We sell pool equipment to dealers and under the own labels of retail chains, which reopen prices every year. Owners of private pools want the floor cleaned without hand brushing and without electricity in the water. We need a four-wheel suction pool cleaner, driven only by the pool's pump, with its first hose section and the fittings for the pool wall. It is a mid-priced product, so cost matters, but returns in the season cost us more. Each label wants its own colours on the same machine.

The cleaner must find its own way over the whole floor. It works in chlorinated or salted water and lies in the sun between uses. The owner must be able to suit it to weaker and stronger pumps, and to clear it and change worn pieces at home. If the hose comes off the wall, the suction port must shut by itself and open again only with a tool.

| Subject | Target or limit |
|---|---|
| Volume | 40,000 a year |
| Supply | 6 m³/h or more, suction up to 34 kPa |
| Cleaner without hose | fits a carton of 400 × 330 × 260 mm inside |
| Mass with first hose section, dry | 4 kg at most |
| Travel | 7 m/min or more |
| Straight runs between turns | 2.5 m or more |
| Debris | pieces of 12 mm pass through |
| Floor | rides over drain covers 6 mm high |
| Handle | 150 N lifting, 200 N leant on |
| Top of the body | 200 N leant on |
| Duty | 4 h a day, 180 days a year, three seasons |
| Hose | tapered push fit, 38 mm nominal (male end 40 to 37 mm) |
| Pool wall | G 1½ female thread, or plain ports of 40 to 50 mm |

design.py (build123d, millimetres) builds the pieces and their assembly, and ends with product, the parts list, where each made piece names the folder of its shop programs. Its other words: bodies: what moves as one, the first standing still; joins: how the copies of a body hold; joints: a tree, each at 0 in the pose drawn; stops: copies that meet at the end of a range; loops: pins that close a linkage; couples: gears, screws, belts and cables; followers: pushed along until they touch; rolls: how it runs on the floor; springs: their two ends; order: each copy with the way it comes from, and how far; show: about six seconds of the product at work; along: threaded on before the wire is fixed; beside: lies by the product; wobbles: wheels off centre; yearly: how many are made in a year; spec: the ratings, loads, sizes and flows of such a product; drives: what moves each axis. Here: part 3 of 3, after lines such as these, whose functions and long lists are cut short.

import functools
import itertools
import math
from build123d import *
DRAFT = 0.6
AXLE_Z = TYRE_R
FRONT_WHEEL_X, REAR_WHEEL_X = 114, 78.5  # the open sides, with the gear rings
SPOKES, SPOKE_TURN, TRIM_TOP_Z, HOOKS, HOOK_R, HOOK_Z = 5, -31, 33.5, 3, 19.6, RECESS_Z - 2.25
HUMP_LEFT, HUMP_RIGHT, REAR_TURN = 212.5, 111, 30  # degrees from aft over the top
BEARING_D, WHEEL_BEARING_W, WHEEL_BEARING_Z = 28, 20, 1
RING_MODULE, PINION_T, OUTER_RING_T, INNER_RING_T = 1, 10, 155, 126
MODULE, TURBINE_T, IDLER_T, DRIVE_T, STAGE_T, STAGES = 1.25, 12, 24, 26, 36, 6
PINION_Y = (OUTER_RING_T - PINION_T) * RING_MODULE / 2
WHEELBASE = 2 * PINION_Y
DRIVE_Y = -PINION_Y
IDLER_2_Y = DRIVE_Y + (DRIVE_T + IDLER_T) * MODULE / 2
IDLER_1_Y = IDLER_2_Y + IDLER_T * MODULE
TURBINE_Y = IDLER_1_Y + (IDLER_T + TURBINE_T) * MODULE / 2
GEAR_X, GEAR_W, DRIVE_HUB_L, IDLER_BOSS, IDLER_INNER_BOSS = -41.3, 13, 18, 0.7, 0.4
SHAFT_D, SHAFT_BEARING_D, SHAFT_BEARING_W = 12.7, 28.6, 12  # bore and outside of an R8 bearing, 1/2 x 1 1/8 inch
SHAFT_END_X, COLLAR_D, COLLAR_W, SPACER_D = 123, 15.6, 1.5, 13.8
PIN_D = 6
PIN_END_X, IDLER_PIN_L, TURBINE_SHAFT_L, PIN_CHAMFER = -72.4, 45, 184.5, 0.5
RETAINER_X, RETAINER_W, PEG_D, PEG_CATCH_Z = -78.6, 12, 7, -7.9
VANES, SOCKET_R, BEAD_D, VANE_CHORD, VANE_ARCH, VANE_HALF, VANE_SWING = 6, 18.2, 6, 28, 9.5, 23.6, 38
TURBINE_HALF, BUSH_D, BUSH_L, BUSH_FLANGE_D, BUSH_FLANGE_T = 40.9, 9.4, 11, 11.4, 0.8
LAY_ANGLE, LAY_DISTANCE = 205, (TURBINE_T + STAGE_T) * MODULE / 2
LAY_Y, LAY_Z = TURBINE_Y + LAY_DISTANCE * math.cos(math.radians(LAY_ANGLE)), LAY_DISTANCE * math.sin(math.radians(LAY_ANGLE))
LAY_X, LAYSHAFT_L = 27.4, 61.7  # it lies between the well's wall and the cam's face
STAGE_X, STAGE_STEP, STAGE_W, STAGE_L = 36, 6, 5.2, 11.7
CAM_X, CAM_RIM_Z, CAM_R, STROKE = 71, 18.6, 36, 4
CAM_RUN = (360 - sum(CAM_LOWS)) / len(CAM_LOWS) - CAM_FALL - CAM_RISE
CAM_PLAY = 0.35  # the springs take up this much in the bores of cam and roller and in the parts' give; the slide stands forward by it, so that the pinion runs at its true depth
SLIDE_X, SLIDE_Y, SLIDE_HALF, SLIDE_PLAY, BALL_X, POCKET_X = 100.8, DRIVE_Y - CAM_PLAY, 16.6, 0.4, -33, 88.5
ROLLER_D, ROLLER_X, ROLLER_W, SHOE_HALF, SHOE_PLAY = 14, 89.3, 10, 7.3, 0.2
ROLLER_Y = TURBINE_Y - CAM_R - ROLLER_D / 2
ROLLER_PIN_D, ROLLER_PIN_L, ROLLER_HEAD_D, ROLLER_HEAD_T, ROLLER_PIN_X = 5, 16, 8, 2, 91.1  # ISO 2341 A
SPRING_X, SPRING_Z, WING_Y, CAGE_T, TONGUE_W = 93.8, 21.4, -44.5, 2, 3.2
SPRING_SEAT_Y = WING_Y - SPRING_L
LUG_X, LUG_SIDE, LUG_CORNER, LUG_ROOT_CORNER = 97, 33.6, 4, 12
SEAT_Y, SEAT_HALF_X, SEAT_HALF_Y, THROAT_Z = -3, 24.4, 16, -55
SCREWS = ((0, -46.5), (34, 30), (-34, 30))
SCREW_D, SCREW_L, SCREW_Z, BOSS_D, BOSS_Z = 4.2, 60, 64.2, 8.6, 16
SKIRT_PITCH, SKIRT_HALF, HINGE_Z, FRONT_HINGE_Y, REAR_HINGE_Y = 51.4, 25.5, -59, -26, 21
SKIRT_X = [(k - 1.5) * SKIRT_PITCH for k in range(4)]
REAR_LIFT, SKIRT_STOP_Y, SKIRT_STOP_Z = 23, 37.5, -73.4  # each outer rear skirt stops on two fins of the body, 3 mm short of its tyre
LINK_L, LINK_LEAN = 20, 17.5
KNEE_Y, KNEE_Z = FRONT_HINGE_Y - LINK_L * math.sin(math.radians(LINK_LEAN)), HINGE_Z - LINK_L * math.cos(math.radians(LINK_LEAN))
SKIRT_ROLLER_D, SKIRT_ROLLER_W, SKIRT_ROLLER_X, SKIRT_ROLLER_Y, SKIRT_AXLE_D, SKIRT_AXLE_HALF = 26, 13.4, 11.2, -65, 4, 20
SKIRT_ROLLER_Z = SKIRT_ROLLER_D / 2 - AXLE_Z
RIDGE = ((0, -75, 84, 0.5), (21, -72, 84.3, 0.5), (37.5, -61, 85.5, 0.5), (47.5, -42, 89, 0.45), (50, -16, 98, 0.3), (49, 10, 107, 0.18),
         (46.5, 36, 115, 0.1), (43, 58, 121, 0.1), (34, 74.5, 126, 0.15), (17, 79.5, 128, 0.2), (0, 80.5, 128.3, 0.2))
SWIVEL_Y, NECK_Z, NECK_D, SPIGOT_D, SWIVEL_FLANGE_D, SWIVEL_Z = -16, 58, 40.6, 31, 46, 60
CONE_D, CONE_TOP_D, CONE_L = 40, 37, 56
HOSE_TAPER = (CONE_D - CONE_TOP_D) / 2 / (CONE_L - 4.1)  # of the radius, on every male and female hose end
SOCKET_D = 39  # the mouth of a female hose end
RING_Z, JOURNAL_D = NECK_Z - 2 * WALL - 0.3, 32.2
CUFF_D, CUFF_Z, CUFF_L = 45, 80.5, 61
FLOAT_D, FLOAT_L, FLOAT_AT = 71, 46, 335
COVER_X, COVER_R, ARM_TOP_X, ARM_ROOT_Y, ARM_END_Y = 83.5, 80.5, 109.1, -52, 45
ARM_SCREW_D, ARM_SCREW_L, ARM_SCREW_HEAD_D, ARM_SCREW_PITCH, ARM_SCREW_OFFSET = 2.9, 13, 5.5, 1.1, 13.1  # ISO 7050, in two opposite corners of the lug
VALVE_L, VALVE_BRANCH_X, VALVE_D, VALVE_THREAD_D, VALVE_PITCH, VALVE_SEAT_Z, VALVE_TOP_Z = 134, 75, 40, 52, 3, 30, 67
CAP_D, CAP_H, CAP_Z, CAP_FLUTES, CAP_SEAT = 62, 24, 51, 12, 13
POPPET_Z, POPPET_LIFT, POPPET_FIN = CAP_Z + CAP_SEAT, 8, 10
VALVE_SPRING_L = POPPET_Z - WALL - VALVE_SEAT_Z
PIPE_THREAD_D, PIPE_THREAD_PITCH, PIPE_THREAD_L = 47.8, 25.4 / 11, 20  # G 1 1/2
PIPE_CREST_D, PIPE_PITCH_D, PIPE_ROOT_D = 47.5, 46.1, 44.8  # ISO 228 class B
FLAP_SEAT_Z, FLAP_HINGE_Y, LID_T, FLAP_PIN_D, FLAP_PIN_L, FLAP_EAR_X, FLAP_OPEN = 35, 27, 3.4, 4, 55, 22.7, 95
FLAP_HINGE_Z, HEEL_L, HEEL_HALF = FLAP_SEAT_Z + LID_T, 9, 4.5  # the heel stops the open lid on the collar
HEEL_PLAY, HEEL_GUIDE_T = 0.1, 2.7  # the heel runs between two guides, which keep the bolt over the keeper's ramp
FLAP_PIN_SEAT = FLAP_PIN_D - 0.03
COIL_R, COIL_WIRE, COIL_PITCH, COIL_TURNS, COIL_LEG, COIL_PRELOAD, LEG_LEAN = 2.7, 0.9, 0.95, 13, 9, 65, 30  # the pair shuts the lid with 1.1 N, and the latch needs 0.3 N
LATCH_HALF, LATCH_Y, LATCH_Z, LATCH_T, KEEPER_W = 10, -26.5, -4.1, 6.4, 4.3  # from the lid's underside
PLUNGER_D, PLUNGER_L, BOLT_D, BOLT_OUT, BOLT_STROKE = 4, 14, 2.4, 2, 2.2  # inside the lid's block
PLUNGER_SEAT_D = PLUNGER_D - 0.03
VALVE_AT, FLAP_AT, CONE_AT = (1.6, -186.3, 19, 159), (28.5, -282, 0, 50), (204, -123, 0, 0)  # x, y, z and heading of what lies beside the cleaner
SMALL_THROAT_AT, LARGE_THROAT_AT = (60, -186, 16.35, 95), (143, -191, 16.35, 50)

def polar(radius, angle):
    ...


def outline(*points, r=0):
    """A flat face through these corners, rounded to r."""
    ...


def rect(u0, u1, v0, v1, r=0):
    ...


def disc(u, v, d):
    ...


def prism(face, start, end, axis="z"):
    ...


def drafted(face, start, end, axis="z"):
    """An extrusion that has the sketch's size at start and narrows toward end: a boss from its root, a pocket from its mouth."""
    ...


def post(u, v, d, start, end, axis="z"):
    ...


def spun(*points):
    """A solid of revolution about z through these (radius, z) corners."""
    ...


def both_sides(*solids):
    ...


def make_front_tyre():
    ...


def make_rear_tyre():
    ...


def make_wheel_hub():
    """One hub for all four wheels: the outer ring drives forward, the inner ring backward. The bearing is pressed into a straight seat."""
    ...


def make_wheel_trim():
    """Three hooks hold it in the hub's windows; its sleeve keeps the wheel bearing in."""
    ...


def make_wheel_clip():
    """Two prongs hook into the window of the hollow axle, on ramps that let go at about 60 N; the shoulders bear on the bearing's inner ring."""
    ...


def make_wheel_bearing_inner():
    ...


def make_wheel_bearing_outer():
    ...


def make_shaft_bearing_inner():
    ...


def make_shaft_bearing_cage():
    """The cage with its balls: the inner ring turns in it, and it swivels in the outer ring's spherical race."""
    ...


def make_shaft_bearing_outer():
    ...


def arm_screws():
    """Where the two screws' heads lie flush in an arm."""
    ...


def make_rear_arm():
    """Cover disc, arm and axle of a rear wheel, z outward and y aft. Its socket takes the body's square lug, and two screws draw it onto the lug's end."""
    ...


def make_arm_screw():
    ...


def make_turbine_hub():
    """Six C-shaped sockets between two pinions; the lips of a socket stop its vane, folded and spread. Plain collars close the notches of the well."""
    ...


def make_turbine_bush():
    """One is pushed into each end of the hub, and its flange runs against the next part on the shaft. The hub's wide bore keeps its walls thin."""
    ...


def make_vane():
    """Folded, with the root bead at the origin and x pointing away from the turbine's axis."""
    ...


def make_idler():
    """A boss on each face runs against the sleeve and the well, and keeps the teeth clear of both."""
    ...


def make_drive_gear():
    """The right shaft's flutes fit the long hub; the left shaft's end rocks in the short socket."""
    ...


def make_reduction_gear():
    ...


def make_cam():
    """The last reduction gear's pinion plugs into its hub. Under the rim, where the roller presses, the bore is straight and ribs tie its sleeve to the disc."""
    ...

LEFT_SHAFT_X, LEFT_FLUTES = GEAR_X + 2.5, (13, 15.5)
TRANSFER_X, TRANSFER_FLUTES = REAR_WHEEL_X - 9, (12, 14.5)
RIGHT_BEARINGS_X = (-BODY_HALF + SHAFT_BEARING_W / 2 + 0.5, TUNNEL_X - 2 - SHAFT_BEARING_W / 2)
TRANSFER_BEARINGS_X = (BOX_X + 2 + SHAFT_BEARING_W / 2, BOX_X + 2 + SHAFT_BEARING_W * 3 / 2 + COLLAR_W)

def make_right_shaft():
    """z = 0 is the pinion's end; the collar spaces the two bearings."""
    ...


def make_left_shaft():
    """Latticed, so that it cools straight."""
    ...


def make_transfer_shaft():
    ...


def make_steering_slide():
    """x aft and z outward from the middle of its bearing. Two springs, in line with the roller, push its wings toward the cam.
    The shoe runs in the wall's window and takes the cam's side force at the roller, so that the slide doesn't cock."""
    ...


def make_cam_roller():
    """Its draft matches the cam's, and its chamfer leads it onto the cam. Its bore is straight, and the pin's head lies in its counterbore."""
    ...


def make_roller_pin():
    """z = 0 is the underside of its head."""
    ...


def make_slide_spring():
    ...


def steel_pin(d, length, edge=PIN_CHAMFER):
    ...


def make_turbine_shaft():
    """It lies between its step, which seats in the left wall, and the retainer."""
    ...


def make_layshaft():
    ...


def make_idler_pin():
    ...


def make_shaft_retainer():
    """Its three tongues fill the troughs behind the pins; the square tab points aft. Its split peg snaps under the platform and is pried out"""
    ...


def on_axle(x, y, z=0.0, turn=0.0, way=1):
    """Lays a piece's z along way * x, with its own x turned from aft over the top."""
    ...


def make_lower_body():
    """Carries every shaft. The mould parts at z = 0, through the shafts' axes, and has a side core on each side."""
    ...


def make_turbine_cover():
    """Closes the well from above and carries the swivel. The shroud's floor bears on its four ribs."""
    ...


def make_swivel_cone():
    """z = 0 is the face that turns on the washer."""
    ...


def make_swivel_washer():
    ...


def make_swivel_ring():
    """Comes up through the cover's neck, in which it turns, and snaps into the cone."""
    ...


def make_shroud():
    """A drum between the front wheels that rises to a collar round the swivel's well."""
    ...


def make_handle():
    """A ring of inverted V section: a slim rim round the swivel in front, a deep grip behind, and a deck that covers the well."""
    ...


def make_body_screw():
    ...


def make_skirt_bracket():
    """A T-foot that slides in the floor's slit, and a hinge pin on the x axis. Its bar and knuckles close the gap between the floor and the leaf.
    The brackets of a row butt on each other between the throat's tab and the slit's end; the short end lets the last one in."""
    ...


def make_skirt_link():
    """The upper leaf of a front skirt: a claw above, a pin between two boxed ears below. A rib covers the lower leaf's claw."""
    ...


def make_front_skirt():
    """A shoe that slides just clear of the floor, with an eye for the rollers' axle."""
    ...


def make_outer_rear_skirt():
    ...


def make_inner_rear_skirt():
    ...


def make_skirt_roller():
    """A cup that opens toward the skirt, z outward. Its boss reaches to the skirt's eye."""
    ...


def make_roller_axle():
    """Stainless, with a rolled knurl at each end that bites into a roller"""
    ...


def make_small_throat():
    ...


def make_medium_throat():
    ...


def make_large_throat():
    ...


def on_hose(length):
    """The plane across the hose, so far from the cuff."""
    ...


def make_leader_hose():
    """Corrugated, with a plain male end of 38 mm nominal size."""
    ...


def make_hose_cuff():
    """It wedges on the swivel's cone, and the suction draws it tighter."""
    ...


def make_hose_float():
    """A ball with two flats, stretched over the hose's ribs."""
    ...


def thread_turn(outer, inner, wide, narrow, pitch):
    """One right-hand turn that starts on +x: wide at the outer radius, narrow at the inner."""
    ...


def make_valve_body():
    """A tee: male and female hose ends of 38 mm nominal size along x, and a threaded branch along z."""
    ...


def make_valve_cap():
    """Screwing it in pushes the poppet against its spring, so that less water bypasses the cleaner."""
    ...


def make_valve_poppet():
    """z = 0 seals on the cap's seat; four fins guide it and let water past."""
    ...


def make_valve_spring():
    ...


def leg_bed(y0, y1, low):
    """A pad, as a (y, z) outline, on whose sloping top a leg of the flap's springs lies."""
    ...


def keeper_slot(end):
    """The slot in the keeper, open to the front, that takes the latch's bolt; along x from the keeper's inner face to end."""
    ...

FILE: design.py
def make_flap_body():
    """Screws into the pool's suction port, G 1 1/2, and takes a male hose end. The hinge lies toward +y, clear of the hose.
    The keeper's ramp presses the lid's bolt back as the lid shuts, and its square roof then locks it; only a pointed tool reaches the bolt.
    A cheek opposite the keeper stops the shut lid from being pushed aside, off its catch."""
    crest, root, flange_z, y, z = PIPE_CREST_D / 2, PIPE_ROOT_D / 2, PIPE_THREAD_L + 1, FLAP_HINGE_Y, FLAP_HINGE_Z
    wide, narrow = (PIPE_THREAD_PITCH / 2 + (2 * radius - PIPE_PITCH_D) * math.tan(math.radians(27.5)) for radius in (crest + 0.2, root))
    groove = thread_turn(crest + 0.2, root, wide, narrow, PIPE_THREAD_PITCH)
    with BuildPart() as body:
        with BuildSketch(Plane.XZ):
            Polygon((20.2, 0), (root - 0.2, 0), (crest, 3.5), (crest, flange_z - 0.2), (33, flange_z), (32.9, flange_z + 2.8), (24.6, flange_z + 3.1), (23, flange_z + 5), (22.6, FLAP_SEAT_Z),
                    (SOCKET_D / 2, FLAP_SEAT_Z), (SOCKET_D / 2 - (FLAP_SEAT_Z - flange_z + 2) * HOSE_TAPER, flange_z - 2), (20, flange_z - 4), align=None)
        revolve(axis=Axis.Z)
        for k in range(8):
            add(Pos(0, 0, (k - 0.2) * PIPE_THREAD_PITCH) * groove, mode=Mode.SUBTRACT)
        add(both_sides(drafted(rect(29.5, 32.2, -6, 6), flange_z + 1, flange_z + 7.5)))  # lugs to turn it by
        face, roof = -LATCH_HALF - 0.3, FLAP_SEAT_Z + LATCH_Z + BOLT_D / 2 + 1.2
        cheek_z = FLAP_SEAT_Z - 0.5
        add([*both_sides(drafted(rect(face - KEEPER_W, face, LATCH_Y - 2.5, -17.5), flange_z + 1, cheek_z) - post(0, 0, 44, flange_z, FLAP_SEAT_Z)),
             drafted(rect(face - KEEPER_W + 0.15, face - 0.15, LATCH_Y - 2.35, LATCH_Y + 2.2), FLAP_SEAT_Z - 1, FLAP_HINGE_Z)])
        add([keeper_slot(face - KEEPER_W - 1), prism(outline((face, roof), (face - BOLT_OUT - 0.2, FLAP_HINGE_Z), (face, FLAP_HINGE_Z)), -35, -22, "y"),
             prism(outline((-face, cheek_z - 3), (1.3 - face, cheek_z), (-face, cheek_z)), -35, -22, "y")], mode=Mode.SUBTRACT)
        add(drafted(rect(-FLAP_EAR_X - 5, FLAP_EAR_X + 5, y - 6, y + 7.2), flange_z, flange_z + 2.6))
        ear = outline((y - 9, flange_z + 2), (y + 4.2, flange_z + 2), (y + 3.9, z + 2), (y + 1.8, z + 3.9), (y - 1.8, z + 3.9), (y - 3.9, z + 2))
        add(both_sides(prism(ear, FLAP_EAR_X - 1, FLAP_EAR_X + 6, "x") & drafted(rect(FLAP_EAR_X, FLAP_EAR_X + 4.6, 0, 40), flange_z, 50)))
        add(both_sides(prism(leg_bed(y + 3.5, y + 6.2, flange_z + 2), 0, 30, "x") & drafted(rect(HEEL_HALF + 0.5, FLAP_EAR_X + 1.5, 0, 40), flange_z, 50)))
        guide = outline((y - 6.5, flange_z + 2), (y + 7, flange_z + 2), (y + 6.8, z - 1), (y + 4.5, z - 1), (y + 4.4, z - 3.2), (y + 2.4, z - 5.3), (y - 6.3, z - 5.3))
        add(both_sides(prism(guide, 0, 20, "x") & drafted(rect(HEEL_HALF + HEEL_PLAY, HEEL_HALF + HEEL_PLAY + HEEL_GUIDE_T, 0, 40), flange_z, 50)))
        add(prism(disc(y, z, FLAP_PIN_SEAT), -30, 30, "x"), mode=Mode.SUBTRACT)
    return body.part


def plunger_seat():
    """The straight seat of the latch's plunger, and the core hole behind it."""
    return [prism(disc(LATCH_Y, LATCH_Z, PLUNGER_SEAT_D), -LATCH_HALF - 1, PLUNGER_L - LATCH_HALF, "x"), post(LATCH_Y, LATCH_Z, 2.8, 0, LATCH_HALF - 1.5, "x")]


def make_flap_lid():
    """z = 0 shuts on the body's rim. It is dished, and the block at its front carries the latch. The beds of the springs' legs are wider than the springs can wander."""
    y, z, half = FLAP_HINGE_Y, LID_T, FLAP_EAR_X + 1.3
    block = rect(-LATCH_HALF, LATCH_HALF, LATCH_Y - LATCH_T / 2, LATCH_Y + LATCH_T / 2)
    with BuildPart() as lid:
        with BuildSketch():
            Circle(22.4)
            add([rect(-LATCH_HALF, LATCH_HALF, LATCH_Y - LATCH_T / 2, -18), rect(-half, half, 10, y - 6.5)])
        extrude(amount=LID_T, taper=DRAFT)
        add(drafted(block, 0, LATCH_Z - 3.5))
        add([spun((0, z - 1.2), (17.5, z - 1.2), (19.5, z), (0, z)), drafted(rect(2 - LATCH_HALF, LATCH_HALF - 2, LATCH_Y - 1.2, LATCH_Y + 1.2), z, LATCH_Z + PLUNGER_D / 2 + 2), *plunger_seat()], mode=Mode.SUBTRACT)
        knuckle = outline((y - 7.5, 0), (y + 3.6, 0), (y + 3.6, z + 1.7), (y + 1.6, z + 3.6), (y - 1.6, z + 3.6), (y - 3.6, z + 1.7), (y - 4.8, z + 0.2), (y - 7.5, z - 0.2))
        add([prism(knuckle, -8.1, 8.1, "x"), prism(outline((y, 0), (y + HEEL_L, 0), (y + HEEL_L, 2.4), (y + 3, z + 1.4), (y, z + 1.4)), -HEEL_HALF, HEEL_HALF, "x")])
        add(both_sides(prism(Pos(0, -FLAP_SEAT_Z) * leg_bed(y - 9, y - 7, FLAP_SEAT_Z + 2), 7, half - 0.1, "x")))
        add(prism(disc(y, z, FLAP_PIN_D + 0.25), -30, 30, "x"), mode=Mode.SUBTRACT)
    return lid.part


def knurled_pin(d, length, start):
    """A pin with a straight knurl from start, which bites 0.1 deep into its seat."""
    r, ribs, rise, wide = d / 2, 18, 0.025, 3.2
    with BuildPart() as pin:
        add(steel_pin(d, length, 0.3))
        with BuildSketch(Plane.XY.offset(start)):
            Circle(r + rise)
        extrude(amount=wide)
        with BuildSketch(Plane.XY.offset(start)):
            with PolarLocations(r + rise, ribs):
                Rectangle(0.22, 0.22, rotation=45)
        extrude(amount=wide, mode=Mode.SUBTRACT)
    return pin.part


def make_latch_plunger():
    """The knurled sleeve of the spring plunger; z = 0 is its mouth."""
    with BuildPart() as sleeve:
        add(knurled_pin(PLUNGER_D, PLUNGER_L, 0.4))
        add(prism(disc(0, 0, BOLT_D + 0.05), 0, 4 + BOLT_STROKE), mode=Mode.SUBTRACT)
    return sleeve.part


def make_latch_bolt():
    return steel_pin(BOLT_D, BOLT_OUT + 4, 0.3)


def make_flap_pin():
    """Its knurl holds in one ear of the flap body."""
    return knurled_pin(FLAP_PIN_D, FLAP_PIN_L, FLAP_PIN_L - 3.6)


def make_flap_spring():
    high, leg = COIL_PITCH * COIL_TURNS, Vector(0, 2 * math.pi * COIL_R, COIL_PITCH).normalized() * COIL_LEG
    with BuildPart() as spring:
        with BuildSketch(Plane.XZ):
            with Locations((COIL_R, high / 2)):
                Rectangle(COIL_WIRE + 0.04, high + COIL_WIRE + 0.04)
        revolve(axis=Axis.Z)
        for z, way in ((0, -leg), (high, leg)):
            with BuildSketch(Plane((COIL_R, 0, z), z_dir=way)):
                Circle(COIL_WIRE / 2)
            extrude(amount=COIL_LEG)
    return spring.part


def make_skimmer_cone():
    """Wedges into suction ports of 40 to 50 mm; the hose pushes into its mouth."""
    high = 66
    with BuildPart() as cone:
        with BuildSketch(Plane.XZ):
            Polygon((17.4, 0), (19.2, 0), (19.8, 0.8), (25.8, high - 3.2), (35.5, high - 3.2), (35.45, high - 0.8), (34.6, high), (21.8, high), (21.2, high - 1), align=None)
        revolve(axis=Axis.Z)
        with BuildSketch(Plane.XY.offset(high)):
            Circle(25.4)
            Circle(23.3, mode=Mode.SUBTRACT)
            with PolarLocations(24, 6, start_angle=15):
                Rectangle(6, 2, mode=Mode.SUBTRACT)
        extrude(amount=-2.6, mode=Mode.SUBTRACT)
    return cone.part


def meshing(count, turn, toward, mate_count):
    """The turn of a gear that lies in the direction `toward` from another and meshes with it."""
    return toward + 180 - (180 - count * (toward - turn)) / mate_count


def pinion_in(wheel_turn, toward):
    """The turn of a pinion that meshes with a wheel's outer ring."""
    return toward - OUTER_RING_T * (toward - wheel_turn) / PINION_T


def wheel_round(pinion_turn, toward, near):
    """The turn of a wheel, close to `near`, whose outer ring meshes with a pinion."""
    turn, step = toward - PINION_T * (toward - pinion_turn) / OUTER_RING_T, 360 / OUTER_RING_T
    return turn + round((near - turn) / step) * step


def lying(x, y, z, heading):
    return Location((x, y, z), (0, 0, heading))


BODY = Location((0, 0, AXLE_Z))
CAM_TURN, VALVE_TILT, VALVE_TAPER = 104, 11.1, 1
DRIVE_TURN = pinion_in(HUMP_LEFT, 180)
IDLER_2_TURN = meshing(DRIVE_T, DRIVE_TURN, 0, IDLER_T)
IDLER_1_TURN = meshing(IDLER_T, IDLER_2_TURN, 0, IDLER_T)
TURBINE_TURN = meshing(IDLER_T, IDLER_1_TURN, 0, TURBINE_T)
STAGE_TURNS = [meshing(TURBINE_T, TURBINE_TURN, LAY_ANGLE, STAGE_T)]
for stage in range(1, STAGES):
    STAGE_TURNS.append(meshing(TURBINE_T, STAGE_TURNS[-1], LAY_ANGLE + 180 * (stage % 2), STAGE_T))
STAGE_TURNS[-1] = CAM_TURN + (STAGE_TURNS[-1] - CAM_TURN) % (360 / STAGE_T)
STAGE_AXES = [(TURBINE_Y, 0) if stage % 2 else (LAY_Y, LAY_Z) for stage in range(STAGES)]
FRONT_TURNS = {1: HUMP_LEFT, -1: wheel_round(DRIVE_TURN, 180, HUMP_RIGHT)}
TRANSFER_TURNS = {side: pinion_in(turn, 0) for side, turn in FRONT_TURNS.items()}
REAR_TURNS = {side: wheel_round(turn, 180, REAR_TURN + 72) for side, turn in TRANSFER_TURNS.items()}
WHEEL_AXES = [*((side * FRONT_WHEEL_X, 0, FRONT_TURNS[side], side) for side in (1, -1)), *((side * REAR_WHEEL_X, WHEELBASE, REAR_TURNS[side], -side) for side in (1, -1))]
WHEELS = [BODY * on_axle(x, y, 0, turn, way) for x, y, turn, way in WHEEL_AXES]  # front left, front right, rear left, rear right
AXLES = [BODY * on_axle(x, y, 0, 0, way) for x, y, turn, way in WHEEL_AXES]
SHAFT_BEARINGS = [BODY * on_axle(x, y) for x, y in (*((x, DRIVE_Y) for x in RIGHT_BEARINGS_X), (SLIDE_X, SLIDE_Y), *((side * x, PINION_Y) for side in (1, -1) for x in TRANSFER_BEARINGS_X))]
LEFT_SWING = BODY * Pos(SLIDE_X, SLIDE_Y) * Rot(0, 0, -math.degrees(CAM_PLAY / (SLIDE_X - BALL_X)))  # x runs along the left shaft
SHAFT_RACES = [*SHAFT_BEARINGS[:2], LEFT_SWING * on_axle(0, 0), *SHAFT_BEARINGS[3:]]
ARMS = [BODY * on_axle(side * COVER_X, WHEELBASE, 0, -90 * side, side) for side in (1, -1)]
TURBINE = BODY * on_axle(0, TURBINE_Y, 0, TURBINE_TURN)
VANE_PLACES = [TURBINE * Rot(0, 0, 360 * k / VANES) * Pos(SOCKET_R, 0, 0) for k in range(VANES)]
CUFF = BODY * Pos(0, SWIVEL_Y, CUFF_Z)
HOSE = CUFF * Pos(0, 0, CUFF_L)
VALVE = lying(*VALVE_AT) * Rot(0, -VALVE_TAPER, 0) * Rot(-90 + VALVE_TILT, 0, 0)
BRANCH = VALVE * Pos(VALVE_BRANCH_X, 0, 0)
FLAP = lying(*FLAP_AT)
FLAP_HINGE = FLAP * Pos(0, FLAP_HINGE_Y, FLAP_HINGE_Z)
COILS = [FLAP_HINGE * on_axle(x, 0, 0, -90 - LEG_LEAN) for x in (-FLAP_EAR_X + 1, FLAP_EAR_X - 1 - COIL_PITCH * COIL_TURNS)]
LATCH = FLAP * on_axle(-LATCH_HALF, LATCH_Y, FLAP_SEAT_Z + LATCH_Z)
SPARE_THROAT = Rot(-17.9, 0, 0) * Rot(0, 180, 0)

if __name__ == "__main__":
    hub, trim, clip, front_tyre, rear_tyre, arm = make_wheel_hub(), make_wheel_trim(), make_wheel_clip(), make_front_tyre(), make_rear_tyre(), make_rear_arm()
    wheel_inner, wheel_outer, arm_screw = make_wheel_bearing_inner(), make_wheel_bearing_outer(), make_arm_screw()
    shaft_inner, shaft_cage, shaft_outer = make_shaft_bearing_inner(), make_shaft_bearing_cage(), make_shaft_bearing_outer()
    vane, idler, idler_pin, reduction_gear, transfer_shaft, slide_spring = make_vane(), make_idler(), make_idler_pin(), make_reduction_gear(), make_transfer_shaft(), make_slide_spring()
    bracket, link, front_skirt, roller, roller_axle = make_skirt_bracket(), make_skirt_link(), make_front_skirt(), make_skirt_roller(), make_roller_axle()
    outer_skirt, inner_skirt, bush, screw, flap_spring = make_outer_rear_skirt(), make_inner_rear_skirt(), make_turbine_bush(), make_body_screw(), make_flap_spring()
    assembly = Compound(children=[
        BODY * make_lower_body(),  # Lower body-1
        BODY * make_shroud(),  # Shroud-1
        BODY * make_handle(),  # Handle-1
        BODY * make_turbine_cover(),  # Turbine cover-1
        *[BODY * Pos(x, y, SCREW_Z) * screw for x, y in SCREWS],  # Body screw
        *[place * arm for place in ARMS],  # Rear arm
        *[place * Pos(*head) * arm_screw for place in ARMS for head in arm_screws()],  # Arm screw
        *[place * hub for place in WHEELS],  # Wheel hub
        *[place * front_tyre for place in WHEELS[:2]],  # Front tyre
        *[place * rear_tyre for place in WHEELS[2:]],  # Rear tyre
        *[place * Rot(0, 0, SPOKE_TURN) * trim for place in WHEELS],  # Wheel trim
        *[place * Pos(0, 0, WHEEL_BEARING_Z) * wheel_outer for place in AXLES],  # Wheel bearing outer ring
        *[place * Pos(0, 0, WHEEL_BEARING_Z) * wheel_inner for place in AXLES],  # Wheel bearing inner ring
        *[place * Rot(0, 0, 90) * clip for place in AXLES],  # Wheel clip
        TURBINE * make_turbine_hub(),  # Turbine hub-1
        *[BODY * on_axle(side * TURBINE_HALF, TURBINE_Y, 0, 0, -side) * bush for side in (1, -1)],  # Turbine bush
        *[place * vane for place in VANE_PLACES],  # Vane

        BODY * on_axle(PIN_END_X, TURBINE_Y) * make_turbine_shaft(),  # Turbine shaft-1
        *[BODY * on_axle(GEAR_X, y, 0, turn) * idler for y, turn in ((IDLER_1_Y, IDLER_1_TURN), (IDLER_2_Y, IDLER_2_TURN))],  # Idler
        *[BODY * on_axle(PIN_END_X, y) * idler_pin for y in (IDLER_1_Y, IDLER_2_Y)],  # Idler pin
        BODY * Pos(RETAINER_X, 0, 0) * make_shaft_retainer(),  # Shaft retainer-1
        BODY * on_axle(GEAR_X, DRIVE_Y, 0, DRIVE_TURN) * make_drive_gear(),  # Drive gear-1
        BODY * on_axle(-SHAFT_END_X, DRIVE_Y, 0, DRIVE_TURN) * make_right_shaft(),  # Right shaft-1
        LEFT_SWING * on_axle(LEFT_SHAFT_X - SLIDE_X, 0, 0, DRIVE_TURN) * make_left_shaft(),  # Left shaft-1
        *[BODY * on_axle(side * TRANSFER_X, PINION_Y, 0, turn, side) * transfer_shaft for side, turn in TRANSFER_TURNS.items()],  # Transfer shaft
        *[place * shaft_outer for place in SHAFT_BEARINGS],  # Shaft bearing outer ring
        *[place * shaft_cage for place in SHAFT_RACES],  # Shaft bearing cage
        *[place * shaft_inner for place in SHAFT_RACES],  # Shaft bearing inner ring
        *[BODY * on_axle(STAGE_X + k * STAGE_STEP, *STAGE_AXES[k], STAGE_TURNS[k]) * reduction_gear for k in range(STAGES)],  # Reduction gear
        BODY * on_axle(LAY_X, LAY_Y, LAY_Z) * make_layshaft(),  # Layshaft-1
        BODY * on_axle(CAM_X, TURBINE_Y, 0, STAGE_TURNS[-1]) * make_cam(),  # Cam-1
        BODY * on_axle(SLIDE_X, SLIDE_Y) * make_steering_slide(),  # Steering slide-1
        BODY * on_axle(ROLLER_X, ROLLER_Y) * make_cam_roller(),  # Cam roller-1
        BODY * on_axle(ROLLER_PIN_X, ROLLER_Y) * make_roller_pin(),  # Roller pin-1
        *[BODY * Pos(SPRING_X, SPRING_SEAT_Y, way * SPRING_Z) * Rot(-90, 0, 0) * slide_spring for way in (1, -1)],  # Slide spring
        BODY * Pos(0, SWIVEL_Y, SWIVEL_Z) * make_swivel_cone(),  # Swivel cone-1
        BODY * Pos(0, SWIVEL_Y, NECK_Z) * make_swivel_washer(),  # Swivel washer-1
        BODY * Pos(0, SWIVEL_Y, RING_Z) * make_swivel_ring(),  # Swivel ring-1
        CUFF * make_hose_cuff(),  # Hose cuff-1
        HOSE * make_leader_hose(),  # Leader hose-1
        HOSE * on_hose(FLOAT_AT).location * make_hose_float(),  # Hose float-1
        *[BODY * Pos(x, y, HINGE_Z) * Rot(0, 0, 180 * (k % 2)) * bracket for y in (FRONT_HINGE_Y, REAR_HINGE_Y) for k, x in enumerate(SKIRT_X)],  # Skirt bracket
        *[BODY * Pos(x, FRONT_HINGE_Y, HINGE_Z) * Rot(-LINK_LEAN, 0, 0) * link for x in SKIRT_X],  # Skirt link
        *[BODY * Pos(x, KNEE_Y, KNEE_Z) * front_skirt for x in SKIRT_X],  # Front skirt
        *[BODY * on_axle(x, SKIRT_ROLLER_Y, SKIRT_ROLLER_Z) * roller_axle for x in SKIRT_X],  # Roller axle
        *[BODY * on_axle(x + way * SKIRT_ROLLER_X, SKIRT_ROLLER_Y, SKIRT_ROLLER_Z, 0, way) * roller for x in SKIRT_X for way in (-1, 1)],  # Skirt roller
        *[BODY * Pos(x, REAR_HINGE_Y, HINGE_Z) * outer_skirt for x in SKIRT_X[::3]],  # Outer rear skirt
        *[BODY * Pos(x, REAR_HINGE_Y, HINGE_Z) * inner_skirt for x in SKIRT_X[1:3]],  # Inner rear skirt
        BODY * Pos(0, SEAT_Y, THROAT_Z) * make_medium_throat(),  # Medium throat-1
        lying(*SMALL_THROAT_AT) * SPARE_THROAT * make_small_throat(),  # Small throat-1
        lying(*LARGE_THROAT_AT) * SPARE_THROAT * make_large_throat(),  # Large throat-1
        VALVE * make_valve_body(),  # Valve body-1
        BRANCH * Pos(0, 0, CAP_Z) * make_valve_cap(),  # Valve cap-1
        BRANCH * Pos(0, 0, POPPET_Z) * make_valve_poppet(),  # Valve poppet-1
        BRANCH * Pos(0, 0, VALVE_SEAT_Z) * make_valve_spring(),  # Valve spring-1
        FLAP * make_flap_body(),  # Flap body-1
        FLAP * Pos(0, 0, FLAP_SEAT_Z) * make_flap_lid(),  # Flap lid-1
        LATCH * make_latch_plunger(),  # Latch plunger-1
        LATCH * Pos(0, 0, -BOLT_OUT) * make_latch_bolt(),  # Latch bolt-1
        FLAP_HINGE * on_axle(-FLAP_PIN_L / 2, 0) * make_flap_pin(),  # Flap pin-1
        *[place * flap_spring for place in COILS],  # Flap spring
        lying(*CONE_AT) * make_skimmer_cone(),  # Skimmer cone-1
    ])


def made(name, material, finish, **more):
    return {name: {"folder": name.lower().replace(" ", "_"), "material": material, "finish": finish, **more}}


def copies(name, *numbers):
    return [f"{name}-{number}" for number in numbers]


def running_parts(*bearings):
    return [*copies("Shaft bearing inner ring", *bearings), *copies("Shaft bearing cage", *bearings)]


def at(x, y, z=0.0):
    """A point of the body, in the product's frame."""
    return [x, y, z + AXLE_Z]


def spot(place, x=0.0, y=0.0, z=0.0):
    return list((place * Pos(x, y, z)).position)


def heading(place, x=0.0, y=0.0, z=0.0):
    return list((place * Pos(x, y, z)).position - place.position)


WHITE, BLACK, BLUE, TYRE_BLUE, IVORY = "#f1f2f6 plastic", "#1c1c1e plastic", "#1a8ad8 plastic", "#2b9be0 rubber", "#efe6cf plastic"
ACETAL, FILLED_PBT, STAINLESS = "acetal (POM)", "PBT-GF30", "stainless steel 316"
WHEEL_BEARING = {"bought": "double-row acetal ball bearing, hexagonal bore 13 x 28 x 20, stainless balls", "finish": WHITE, "material": ACETAL, "grams": 7}
SHAFT_BEARING = {"bought": f"self-aligning acetal ball bearing {SHAFT_D} x {SHAFT_BEARING_D} x {SHAFT_BEARING_W}, stainless balls", "finish": WHITE, "material": ACETAL}
PLUNGER = {"bought": f"light knurled spring plunger {PLUNGER_D} x {PLUNGER_L}, bolt {BOLT_D}, stroke {BOLT_STROKE}, 0.2 to 0.4 N", "material": STAINLESS, "finish": "stainless steel"}
LEADER_HOSE = {"bought": "sectional pool cleaner hose, 38 mm x 0.9 m, with cuff", "material": "LDPE"}
PIECES = {
    **made("Lower body", "ABS", BLACK), **made("Shroud", "ASA", WHITE), **made("Handle", "ASA", BLUE), **made("Turbine cover", "ABS", WHITE), **made("Rear arm", "ASA", WHITE),
    **made("Wheel hub", ACETAL, "#2e2f33 plastic"), **made("Front tyre", "TPU", TYRE_BLUE), **made("Rear tyre", "TPU", TYRE_BLUE), **made("Wheel trim", "ASA", WHITE), **made("Wheel clip", ACETAL, WHITE),
    **made("Turbine hub", ACETAL, IVORY), **made("Turbine bush", ACETAL, IVORY), **made("Vane", ACETAL, IVORY),
    **made("Turbine shaft", STAINLESS, "stainless steel"), **made("Layshaft", STAINLESS, "stainless steel"),
    **made("Idler", ACETAL, WHITE), **made("Shaft retainer", ACETAL, IVORY), **made("Drive gear", ACETAL, WHITE), **made("Reduction gear", ACETAL, WHITE), **made("Cam", ACETAL, WHITE),
    **made("Right shaft", FILLED_PBT, BLACK), **made("Left shaft", FILLED_PBT, BLACK), **made("Transfer shaft", FILLED_PBT, BLACK),
    **made("Steering slide", ACETAL, WHITE), **made("Cam roller", ACETAL, WHITE), **made("Slide spring", STAINLESS, "stainless steel"),
    **made("Swivel cone", ACETAL, "#dfe2e6 plastic"), **made("Swivel washer", ACETAL, BLUE), **made("Swivel ring", ACETAL, WHITE), **made("Hose float", "foam", "#ecebe6 plastic"),
    **made("Skirt bracket", ACETAL, BLACK), **made("Skirt link", ACETAL, BLACK), **made("Front skirt", "PP", BLACK), **made("Roller axle", STAINLESS, "stainless steel"), **made("Skirt roller", "PP", BLACK),
    **made("Outer rear skirt", ACETAL, BLACK), **made("Inner rear skirt", ACETAL, BLACK),  # acetal sinks, so they lie on the floor under water
    **made("Small throat", "ABS", BLACK), **made("Medium throat", "ABS", BLACK), **made("Large throat", "ABS", BLACK),
    **made("Valve body", "ABS", WHITE), **made("Valve cap", "PP", BLUE), **made("Valve poppet", "ABS", WHITE), **made("Valve spring", STAINLESS, "stainless steel"),
    **made("Flap body", "ABS", WHITE, threads=[{"male": True, "d": PIPE_THREAD_D, "pitch": PIPE_THREAD_PITCH, "from": [0, 0, 0], "to": [0, 0, PIPE_THREAD_L - 3]}]),
    **made("Flap lid", "ABS", WHITE), **made("Flap spring", STAINLESS, "stainless steel"),
    **made("Skimmer cone", "PVC", "#2a2a2d plastic"),  # a soft, plasticised grade
    "Body screw": {"bought": f"TAPPING {SCREW_D}x{SCREW_L}", "material": STAINLESS, "finish": "stainless steel"},
    "Arm screw": {"bought": f"countersunk tapping screw ISO 7050 ST{ARM_SCREW_D} x {ARM_SCREW_L}", "material": STAINLESS, "finish": "stainless steel", "grams": 0.6,
                  "threads": [{"male": True, "d": ARM_SCREW_D, "pitch": -ARM_SCREW_PITCH, "from": [0, 0, (ARM_SCREW_D - ARM_SCREW_HEAD_D) / 2], "to": [0, 0, -ARM_SCREW_L]}]},
    "Roller pin": {"bought": f"headed pin ISO 2341 A {ROLLER_PIN_D} x {ROLLER_PIN_L}", "material": STAINLESS, "finish": "stainless steel", "grams": 3.3},
    "Latch plunger": {**PLUNGER, "grams": 1}, "Latch bolt": {**PLUNGER, "grams": 0.2},
    "Idler pin": {"bought": f"ISO2338 {PIN_D}x{IDLER_PIN_L}", "material": STAINLESS, "finish": "stainless steel"},
    "Flap pin": {"bought": f"knurled hinge pin {FLAP_PIN_D} x {FLAP_PIN_L}", "material": STAINLESS, "finish": "stainless steel", "grams": 5.5},
    "Wheel bearing inner ring": WHEEL_BEARING, "Wheel bearing outer ring": WHEEL_BEARING,
    "Shaft bearing inner ring": {**SHAFT_BEARING, "grams": 2}, "Shaft bearing cage": {**SHAFT_BEARING, "grams": 4}, "Shaft bearing outer ring": {**SHAFT_BEARING, "grams": 4},
    "Leader hose": {**LEADER_HOSE, "finish": "#f4f4f2 plastic", "grams": 150}, "Hose cuff": {**LEADER_HOSE, "finish": "#b9bdc4 plastic", "grams": 27},
}

X, UP = [1, 0, 0], [0, 0, 1]
WHEEL_NAMES = ("front left wheel", "front right wheel", "rear left wheel", "rear right wheel")
TYRES = copies("Front tyre", 1, 2) + copies("Rear tyre", 1, 2)
REAR_SKIRTS = ("Outer rear skirt-1", "Inner rear skirt-1", "Inner rear skirt-2", "Outer rear skirt-2")
STAGE_NAMES = [*(f"reduction {k}" for k in range(1, STAGES)), "cam"]
SEGMENTS = range(1, 5)
CAM_RATIO = (STAGE_T / TURBINE_T) ** STAGES

BODIES = {
    "frame": ["Lower body-1"],
    "turbine": ["Turbine hub-1", *copies("Turbine bush", 1, 2)],
    **{f"vane {k}": [f"Vane-{k}"] for k in range(1, VANES + 1)},
    **{f"idler {k}": [f"Idler-{k}"] for k in (1, 2)},
    "drive shaft": ["Drive gear-1", "Right shaft-1", *running_parts(1, 2)],
    "steering slide": ["Steering slide-1", "Shaft bearing outer ring-3", "Roller pin-1"],
    "left swing": ["Shaft bearing cage-3"],
    "left shaft": ["Left shaft-1", "Shaft bearing inner ring-3"],
    "cam roller": ["Cam roller-1"],
    **{name: [f"Reduction gear-{k}", *(["Cam-1"] if name == "cam" else [])] for k, name in enumerate(STAGE_NAMES, 1)},
    **{name: [f"Wheel hub-{k}", TYRES[k - 1], f"Wheel trim-{k}", f"Wheel bearing outer ring-{k}"] for k, name in enumerate(WHEEL_NAMES, 1)},
    "left transfer": ["Transfer shaft-1", *running_parts(4, 5)],
    "right transfer": ["Transfer shaft-2", *running_parts(6, 7)],
    "swivel": ["Swivel cone-1", "Swivel ring-1", "Hose cuff-1", "Leader hose-1", "Hose float-1"],
    **{f"skirt link {k}": [f"Skirt link-{k}"] for k in SEGMENTS},
    **{f"front skirt {k}": [f"Front skirt-{k}"] for k in SEGMENTS},
    **{f"rollers {k}": [f"Roller axle-{k}", *copies("Skirt roller", 2 * k - 1, 2 * k)] for k in SEGMENTS},
    **{f"rear skirt {k}": [REAR_SKIRTS[k - 1]] for k in SEGMENTS},
    "valve cap": ["Valve cap-1"], "poppet": ["Valve poppet-1"], "flap": ["Flap lid-1", "Latch plunger-1"], "latch": ["Latch bolt-1"],
}


def hinge(name, place, on="frame", axis=X, **more):
    return {"name": name, "type": "hinge", "on": on, "moves": name, "at": place, "axis": axis, **more}


JOINTS = [
    hinge("turbine", at(0, TURBINE_Y)),
    *(hinge(f"vane {k + 1}", spot(place), "turbine", range=[-VANE_SWING, 0], holds_by="load", after={"turbine": (320 - TURBINE_TURN - 360 * k / VANES) % 360 - 180}) for k, place in enumerate(VANE_PLACES)),
    hinge("idler 1", at(GEAR_X, IDLER_1_Y)), hinge("idler 2", at(GEAR_X, IDLER_2_Y)), hinge("drive shaft", at(GEAR_X, DRIVE_Y)),
    {"name": "steering slide", "type": "slide", "on": "frame", "moves": "steering slide", "at": at(SLIDE_X, SLIDE_Y), "axis": [0, 1, 0], "range": [0, STROKE]},
    hinge("left swing", spot(LEFT_SWING), "steering slide", axis=UP, range=[0, 1.75]), hinge("left shaft", spot(LEFT_SWING), "left swing", axis=heading(LEFT_SWING, x=1)),
    hinge("cam roller", at(ROLLER_X, ROLLER_Y), "steering slide"),
    *(hinge(name, at(STAGE_X + k * STAGE_STEP, *STAGE_AXES[k])) for k, name in enumerate(STAGE_NAMES)),
    *(hinge(name, spot(place)) for name, place in zip(WHEEL_NAMES, WHEELS)),
    hinge("left transfer", at(LUG_X, PINION_Y)), hinge("right transfer", at(-LUG_X, PINION_Y)),
    hinge("swivel", at(0, SWIVEL_Y, SWIVEL_Z), axis=UP),
    # On the floor the skirts ride up over what they meet; they drop through the rest of their range when the cleaner is lifted
    *(hinge(f"skirt link {k}", at(x, FRONT_HINGE_Y, HINGE_Z), range=[-55.5, 20.5], holds_by="load", lifted=True) for k, x in zip(SEGMENTS, SKIRT_X)),
    *(hinge(f"front skirt {k}", at(x, KNEE_Y, KNEE_Z), f"skirt link {k}", range=[-77, 46.5], holds_by="load", lifted=True) for k, x in zip(SEGMENTS, SKIRT_X)),
    *(hinge(f"rollers {k}", at(x, SKIRT_ROLLER_Y, SKIRT_ROLLER_Z), f"front skirt {k}") for k, x in zip(SEGMENTS, SKIRT_X)),
    *(hinge(f"rear skirt {k}", at(x, REAR_HINGE_Y, HINGE_Z), range=[-28, REAR_LIFT] if k in (1, 4) else [-29.5, 95.5], holds_by="load", lifted=True) for k, x in zip(SEGMENTS, SKIRT_X)),
    {"name": "valve cap", "type": "screw", "on": "frame", "moves": "valve cap", "at": spot(BRANCH, z=CAP_Z), "axis": heading(BRANCH, z=1), "pitch": VALVE_PITCH, "range": [-240, 1500], "comes_out": True},
    {"name": "poppet", "type": "slide", "on": "valve cap", "moves": "poppet", "at": spot(BRANCH, z=POPPET_Z), "axis": heading(BRANCH, z=1), "range": [-POPPET_LIFT, 0], "holds_by": "load"},
    hinge("flap", spot(FLAP_HINGE), axis=heading(FLAP, x=-1), range=[0, FLAP_OPEN], after={"latch": BOLT_STROKE}, holds_by=["Latch bolt-1", "Flap body-1"]),
    {"name": "latch", "type": "slide", "on": "flap", "moves": "latch", "at": spot(LATCH), "axis": heading(LATCH, z=1), "range": [0, BOLT_STROKE]},
]


def gears(follows, drive, ratio, follower, driver):
    return {"follows": follows, "drive": drive, "ratio": ratio, "between": [follower, driver]}


COUPLES = [
    gears("idler 1", "turbine", -TURBINE_T / IDLER_T, "Idler-1", "Turbine hub-1"),
    gears("idler 2", "idler 1", -1, "Idler-2", "Idler-1"),
    gears("drive shaft", "idler 2", -IDLER_T / DRIVE_T, "Drive gear-1", "Idler-2"),
    gears("front right wheel", "drive shaft", PINION_T / OUTER_RING_T, "Wheel hub-2", "Right shaft-1"),
    gears("left shaft", "drive shaft", 1, "Left shaft-1", "Drive gear-1"),  # ten flutes in a socket of ten
    gears("front left wheel", "left shaft", PINION_T / OUTER_RING_T, "Wheel hub-1", "Left shaft-1"),
    *(gears(f"{side} transfer", f"front {side} wheel", OUTER_RING_T / PINION_T, f"Transfer shaft-{k}", f"Wheel hub-{k}") for k, side in enumerate(("left", "right"), 1)),
    *(gears(f"rear {side} wheel", f"{side} transfer", PINION_T / OUTER_RING_T, f"Wheel hub-{k + 2}", f"Transfer shaft-{k}") for k, side in enumerate(("left", "right"), 1)),
    *(gears(name, (["turbine"] + STAGE_NAMES)[k], -TURBINE_T / STAGE_T, f"Reduction gear-{k + 1}", f"Reduction gear-{k}" if k else "Turbine hub-1") for k, name in enumerate(STAGE_NAMES)),
]

JOINS = [
    *([f"Rear arm-{k}", "Lower body-1", "press"] for k in (1, 2)),
    *([f"Wheel trim-{k}", f"Wheel hub-{k}", "snap"] for k in SEGMENTS),
    *([f"Wheel clip-{k}", holder, "snap"] for k, holder in enumerate(("Lower body-1", "Lower body-1", "Rear arm-1", "Rear arm-2"), 1)),
    *([f"Wheel bearing outer ring-{k}", f"Wheel hub-{k}", "press"] for k in SEGMENTS),
    *([copy, "Lower body-1", "press"] for copy in copies("Shaft bearing outer ring", 1, 2, 4, 5, 6, 7)),  # the shroud's sides keep them in
    ["Handle-1", "Shroud-1", "snap"], ["Roller pin-1", "Steering slide-1", "press"], ["Latch plunger-1", "Flap lid-1", "press"],
    ["Shaft retainer-1", "Lower body-1", "snap"],
    ["Shaft bearing outer ring-3", "Steering slide-1", "press"], *([f"Turbine bush-{k}", "Turbine hub-1", "press"] for k in (1, 2)),
    *([f"Shaft bearing inner ring-{k}", shaft, "press"] for k, shaft in enumerate(["Right shaft-1"] * 2 + ["Left shaft-1"] + ["Transfer shaft-1"] * 2 + ["Transfer shaft-2"] * 2, 1)),
    ["Swivel ring-1", "Swivel cone-1", "snap"],
    ["Hose cuff-1", "Swivel cone-1", "press"], ["Hose float-1", "Leader hose-1", "press"],  # a taper pushed on by hand, and foam stretched over the ribs
    *([f"Skirt roller-{k}", f"Roller axle-{(k + 1) // 2}", "press"] for k in range(1, 9)),
    *(join for k in SEGMENTS for join in ([f"Skirt link-{k}", f"Skirt bracket-{k}", "snap"], [f"Front skirt-{k}", f"Skirt link-{k}", "snap"], [REAR_SKIRTS[k - 1], f"Skirt bracket-{k + 4}", "snap"])),
    ["Medium throat-1", "Lower body-1", "snap"], ["Flap pin-1", "Flap body-1", "press"],
]


def put(copy, way=None, travel=None, **more):
    return {"put": [copy] if isinstance(copy, str) else list(copy), **({"from": way, "travel": travel} if way else {}), **more}


def group(name, *steps):
    return {"group": name, "steps": list(steps)}


def shaft_bearing(k):
    return [*running_parts(k), f"Shaft bearing outer ring-{k}"]


def wheel_group(k):
    out = WHEEL_AXES[k - 1][3]
    return group(WHEEL_NAMES[k - 1], put(f"Wheel hub-{k}"), put(TYRES[k - 1], [-out, 0, 0], 30),
                 put([f"Wheel bearing inner ring-{k}", f"Wheel bearing outer ring-{k}"], [out, 0, 0], 35), put(f"Wheel trim-{k}", [out, 0, 0], 25))


OFF_MESH, LIFT, RIGHT, DOWN = [0, 2, 2], [0, 0, 80], [-1, 0, 0], [0, 0, -1]
ORDER = [  # each shaft is fed forward through its gears one at a time: one hand holds the next gear, the other pushes the shaft
    put("Lower body-1"),
    group("rotor", put("Turbine hub-1"), put("Turbine bush-1", X, 20), put("Turbine bush-2", RIGHT, 20), put(copies("Vane", *range(1, VANES + 1)), X, 70)), put("@rotor", UP, 80),
    put("Idler-1", path=[[0, -3, 0], LIFT]), put("Idler-2", path=[[0, -3, 0], LIFT]), put(copies("Idler pin", 1, 2), RIGHT, 85),
    put("Drive gear-1", path=[[14, 0, 0], LIFT]),
    group("right drive", put("Right shaft-1"), put(shaft_bearing(1), RIGHT, 35), put(shaft_bearing(2), X, 40)), put("@right drive", RIGHT, 70),
    put("Reduction gear-1", path=[[0, *polar(3, LAY_ANGLE)], [0, -3.5, 0], LIFT]), put("Reduction gear-3", UP, 80), put("Reduction gear-5", UP, 80), put("Layshaft-1", X, 80),
    put("Reduction gear-2", path=[OFF_MESH, LIFT]), put("Reduction gear-4", path=[OFF_MESH, LIFT]),
    group("cam and gear", put("Cam-1"), put("Reduction gear-6", RIGHT, 15)), put("@cam and gear", path=[OFF_MESH, LIFT]),
    put("Turbine shaft-1", RIGHT, 220), put("Shaft retainer-1", UP, 40),
    group("left drive", put("Steering slide-1"), put(shaft_bearing(3), RIGHT, 25), put("Left shaft-1", RIGHT, 45), put("Cam roller-1", RIGHT, 20), put("Roller pin-1", RIGHT, 25),
          put(copies("Slide spring", 1, 2), RIGHT, 20)),
    put("@left drive", X, 160),
    *(step for k, side in ((1, 1), (2, -1)) for step in (
        put(f"Rear arm-{k}", [side, 0, 0], 60), put(copies("Arm screw", 2 * k - 1, 2 * k), [side, 0, 0], 20),
        wheel_group(k + 2), put(f"@{WHEEL_NAMES[k + 1]}", path=[[-23.5 * side, 0, 0], [0, 200, 0]]), put(f"Wheel clip-{k + 2}", [-side, 0, 0], 35),
        group(f"transfer {k}", put(f"Transfer shaft-{k}"), put(shaft_bearing(2 * k + 2), [-side, 0, 0], 30), put(shaft_bearing(2 * k + 3), [side, 0, 0], 35)), put(f"@transfer {k}", [side, 0, 0], 50))),
    group("hood", put("Turbine cover-1"), put("Swivel washer-1", UP, 10), put("Swivel cone-1", UP, 20), put("Swivel ring-1", DOWN, 65)), put("@hood", UP, 60),
    put("Shroud-1", UP, 130), put("Body screw-1", UP, 100), put("Handle-1", UP, 70), put(copies("Body screw", 2, 3), UP, 120),
    *(step for k, side in ((1, 1), (2, -1)) for step in (wheel_group(k), put(f"@{WHEEL_NAMES[k - 1]}", [side, 0, 0], 35), put(f"Wheel clip-{k}", [side, 0, 0], 35))),
    *(put(f"Skirt bracket-{row + k}", path=[[entry - SKIRT_X[k - 1], 0, 0], [0, 0, -50]]) for row in (0, 4) for k, entry in ((1, 0), (4, 0), (2, 0), (3, 5.8))),
    *(step for k in SEGMENTS for step in (
        group(f"skirt {k}", put(f"Front skirt-{k}"), put(f"Roller axle-{k}", X, 50), put(f"Skirt roller-{2 * k - 1}", RIGHT, 20), put(f"Skirt roller-{2 * k}", X, 20)),
        put(f"Skirt link-{k}", [0, *polar(1, -90 - LINK_LEAN)], 40), put(f"@skirt {k}", DOWN, 30), put(REAR_SKIRTS[k - 1], DOWN, 40))),
    put("Medium throat-1", DOWN, 60),
    group("leader", put(["Leader hose-1", "Hose cuff-1"]), put("Hose float-1", along="Leader hose-1")), put("@leader", UP, 45),
    put("Valve body-1", UP, 60), put("Valve spring-1", heading(BRANCH, z=1), 45), put("Valve poppet-1", heading(BRANCH, z=1), 25),
    put("Valve cap-1", path=[heading(BRANCH, z=15), heading(BRANCH, z=25)], lead=VALVE_PITCH, at=spot(BRANCH, z=CAP_Z)),
    group("lid", put("Flap lid-1"), put(["Latch plunger-1", "Latch bolt-1"], heading(FLAP, x=-1), 20)),
    put("Flap body-1", UP, 60), put("@lid", path=[heading(FLAP, y=-3.9), [0, 0, 25]]), put(copies("Flap spring", 1, 2), UP, 25), put("Flap pin-1", heading(FLAP, x=1), 56),
    put(["Skimmer cone-1", "Small throat-1", "Large throat-1"], UP, 80),
]


def running(cam, swivel, *lifted):
    turbine = -CAM_RATIO * (CAM_RUN + cam - 180 + STAGE_TURNS[-1])
    skirts = {f"{name} {k}": lift * (k in lifted) for k in SEGMENTS for name, lift in (("skirt link", -18), ("front skirt", -6), ("rear skirt", 15))}
    return {"move": {"turbine": turbine, "swivel": swivel, **skirts}, "seconds": 1.5, "steady": True}


product = {
    "name": "Four-wheel suction pool cleaner",
    "yearly": 40000,
    "pieces": PIECES,
    "bodies": BODIES,
    "joins": JOINS,
    "joints": JOINTS,
    "couples": COUPLES,
    "stops": [{"joint": f"rear skirt {k}", "at": REAR_LIFT, "between": [REAR_SKIRTS[k - 1], "Lower body-1"]} for k in (1, 4)],
    # The slide swings the left shaft about its fluted end, which rocks and slides in the drive gear's socket
    "loops": [{"type": "slot", "between": ["drive shaft", "left shaft"], "at": spot(LEFT_SWING, x=BALL_X - SLIDE_X), "axis": UP, "along": X}],
    "followers": [{"joint": "steering slide", "between": ["Cam roller-1", "Cam-1"], "toward": 1}],
    "springs": [
        *({"copy": f"Slide spring-{k}", "from": ["frame", at(SPRING_X, SPRING_SEAT_Y, z)], "to": ["steering slide", at(SPRING_X, WING_Y, z)]} for k, z in ((1, SPRING_Z), (2, -SPRING_Z))),
        {"copy": "Valve spring-1", "from": ["frame", spot(BRANCH, z=VALVE_SEAT_Z)], "to": ["poppet", spot(BRANCH, z=VALVE_SEAT_Z + VALVE_SPRING_L)]},
        *({"copy": f"Flap spring-{k}", "from": ["frame", spot(place, COIL_R, COIL_LEG, COIL_PITCH * COIL_TURNS)], "to": ["flap", spot(place, COIL_R, -COIL_LEG)]} for k, place in enumerate(COILS, 1)),
    ],
    "rolls": {"along": [0, -1, 0], "wheels": [*([name, copy] for name, copy in zip(WHEEL_NAMES[:2], TYRES)), *([f"rollers {k}", f"Skirt roller-{2 * k}"] for k in SEGMENTS)],
              "driven_by": "front right wheel", "wobbles": True},
    # The turbine is the only motor: 6 m3/h and a drop of 5 kPa give 3.5 W at 420 rpm, which is 12.5 rpm at the wheels. There are no electrics.
    "drives": [{"joint": "turbine", "by": ["Turbine cover-1", "Vane-1"], "rated": 0.08, "peak": 0.2, "speed": 2520, "brake": False}],
    "beside": ["Valve body-1", "Flap body-1", "Skimmer cone-1", "Small throat-1", "Large throat-1"],
    "order": ORDER,
    "show": [running(-5.5, 25, 3, 4), running(1, 0, 1, 2), running(3.7, -25), running(5.5, 0)],
    "spec": {
        "grams": 3500,  # an estimate: 3 kg for the head, 0.5 kg for leader hose and fittings
        "mates": [["Flap body-1", "G1 1/2"]],
        "flows": [
            {"of": "water", "bar": 0.34, "in": at(0, SEAT_Y - 3, THROAT_Z + 2), "out": at(0, SWIVEL_Y, SWIVEL_Z + CONE_L - 3), "bore": 12},
            {"of": "water", "bar": 0.34, "in": spot(VALVE, x=3), "out": spot(VALVE, x=VALVE_L - 3), "bore": 30},
        ],
        "loads": [
            {"on": "Handle-1", "newtons": 150, "way": UP, "at": at(*RIDGE[-1][:3])},  # pulled out of the pool, full of water
            {"on": "Handle-1", "newtons": 200, "way": DOWN, "at": at(*RIDGE[-1][:3])},  # leant on
            {"on": "Shroud-1", "newtons": 200, "way": DOWN},
            {"joint": "turbine", "newton_metres": 0.2},
        ],
    },
}
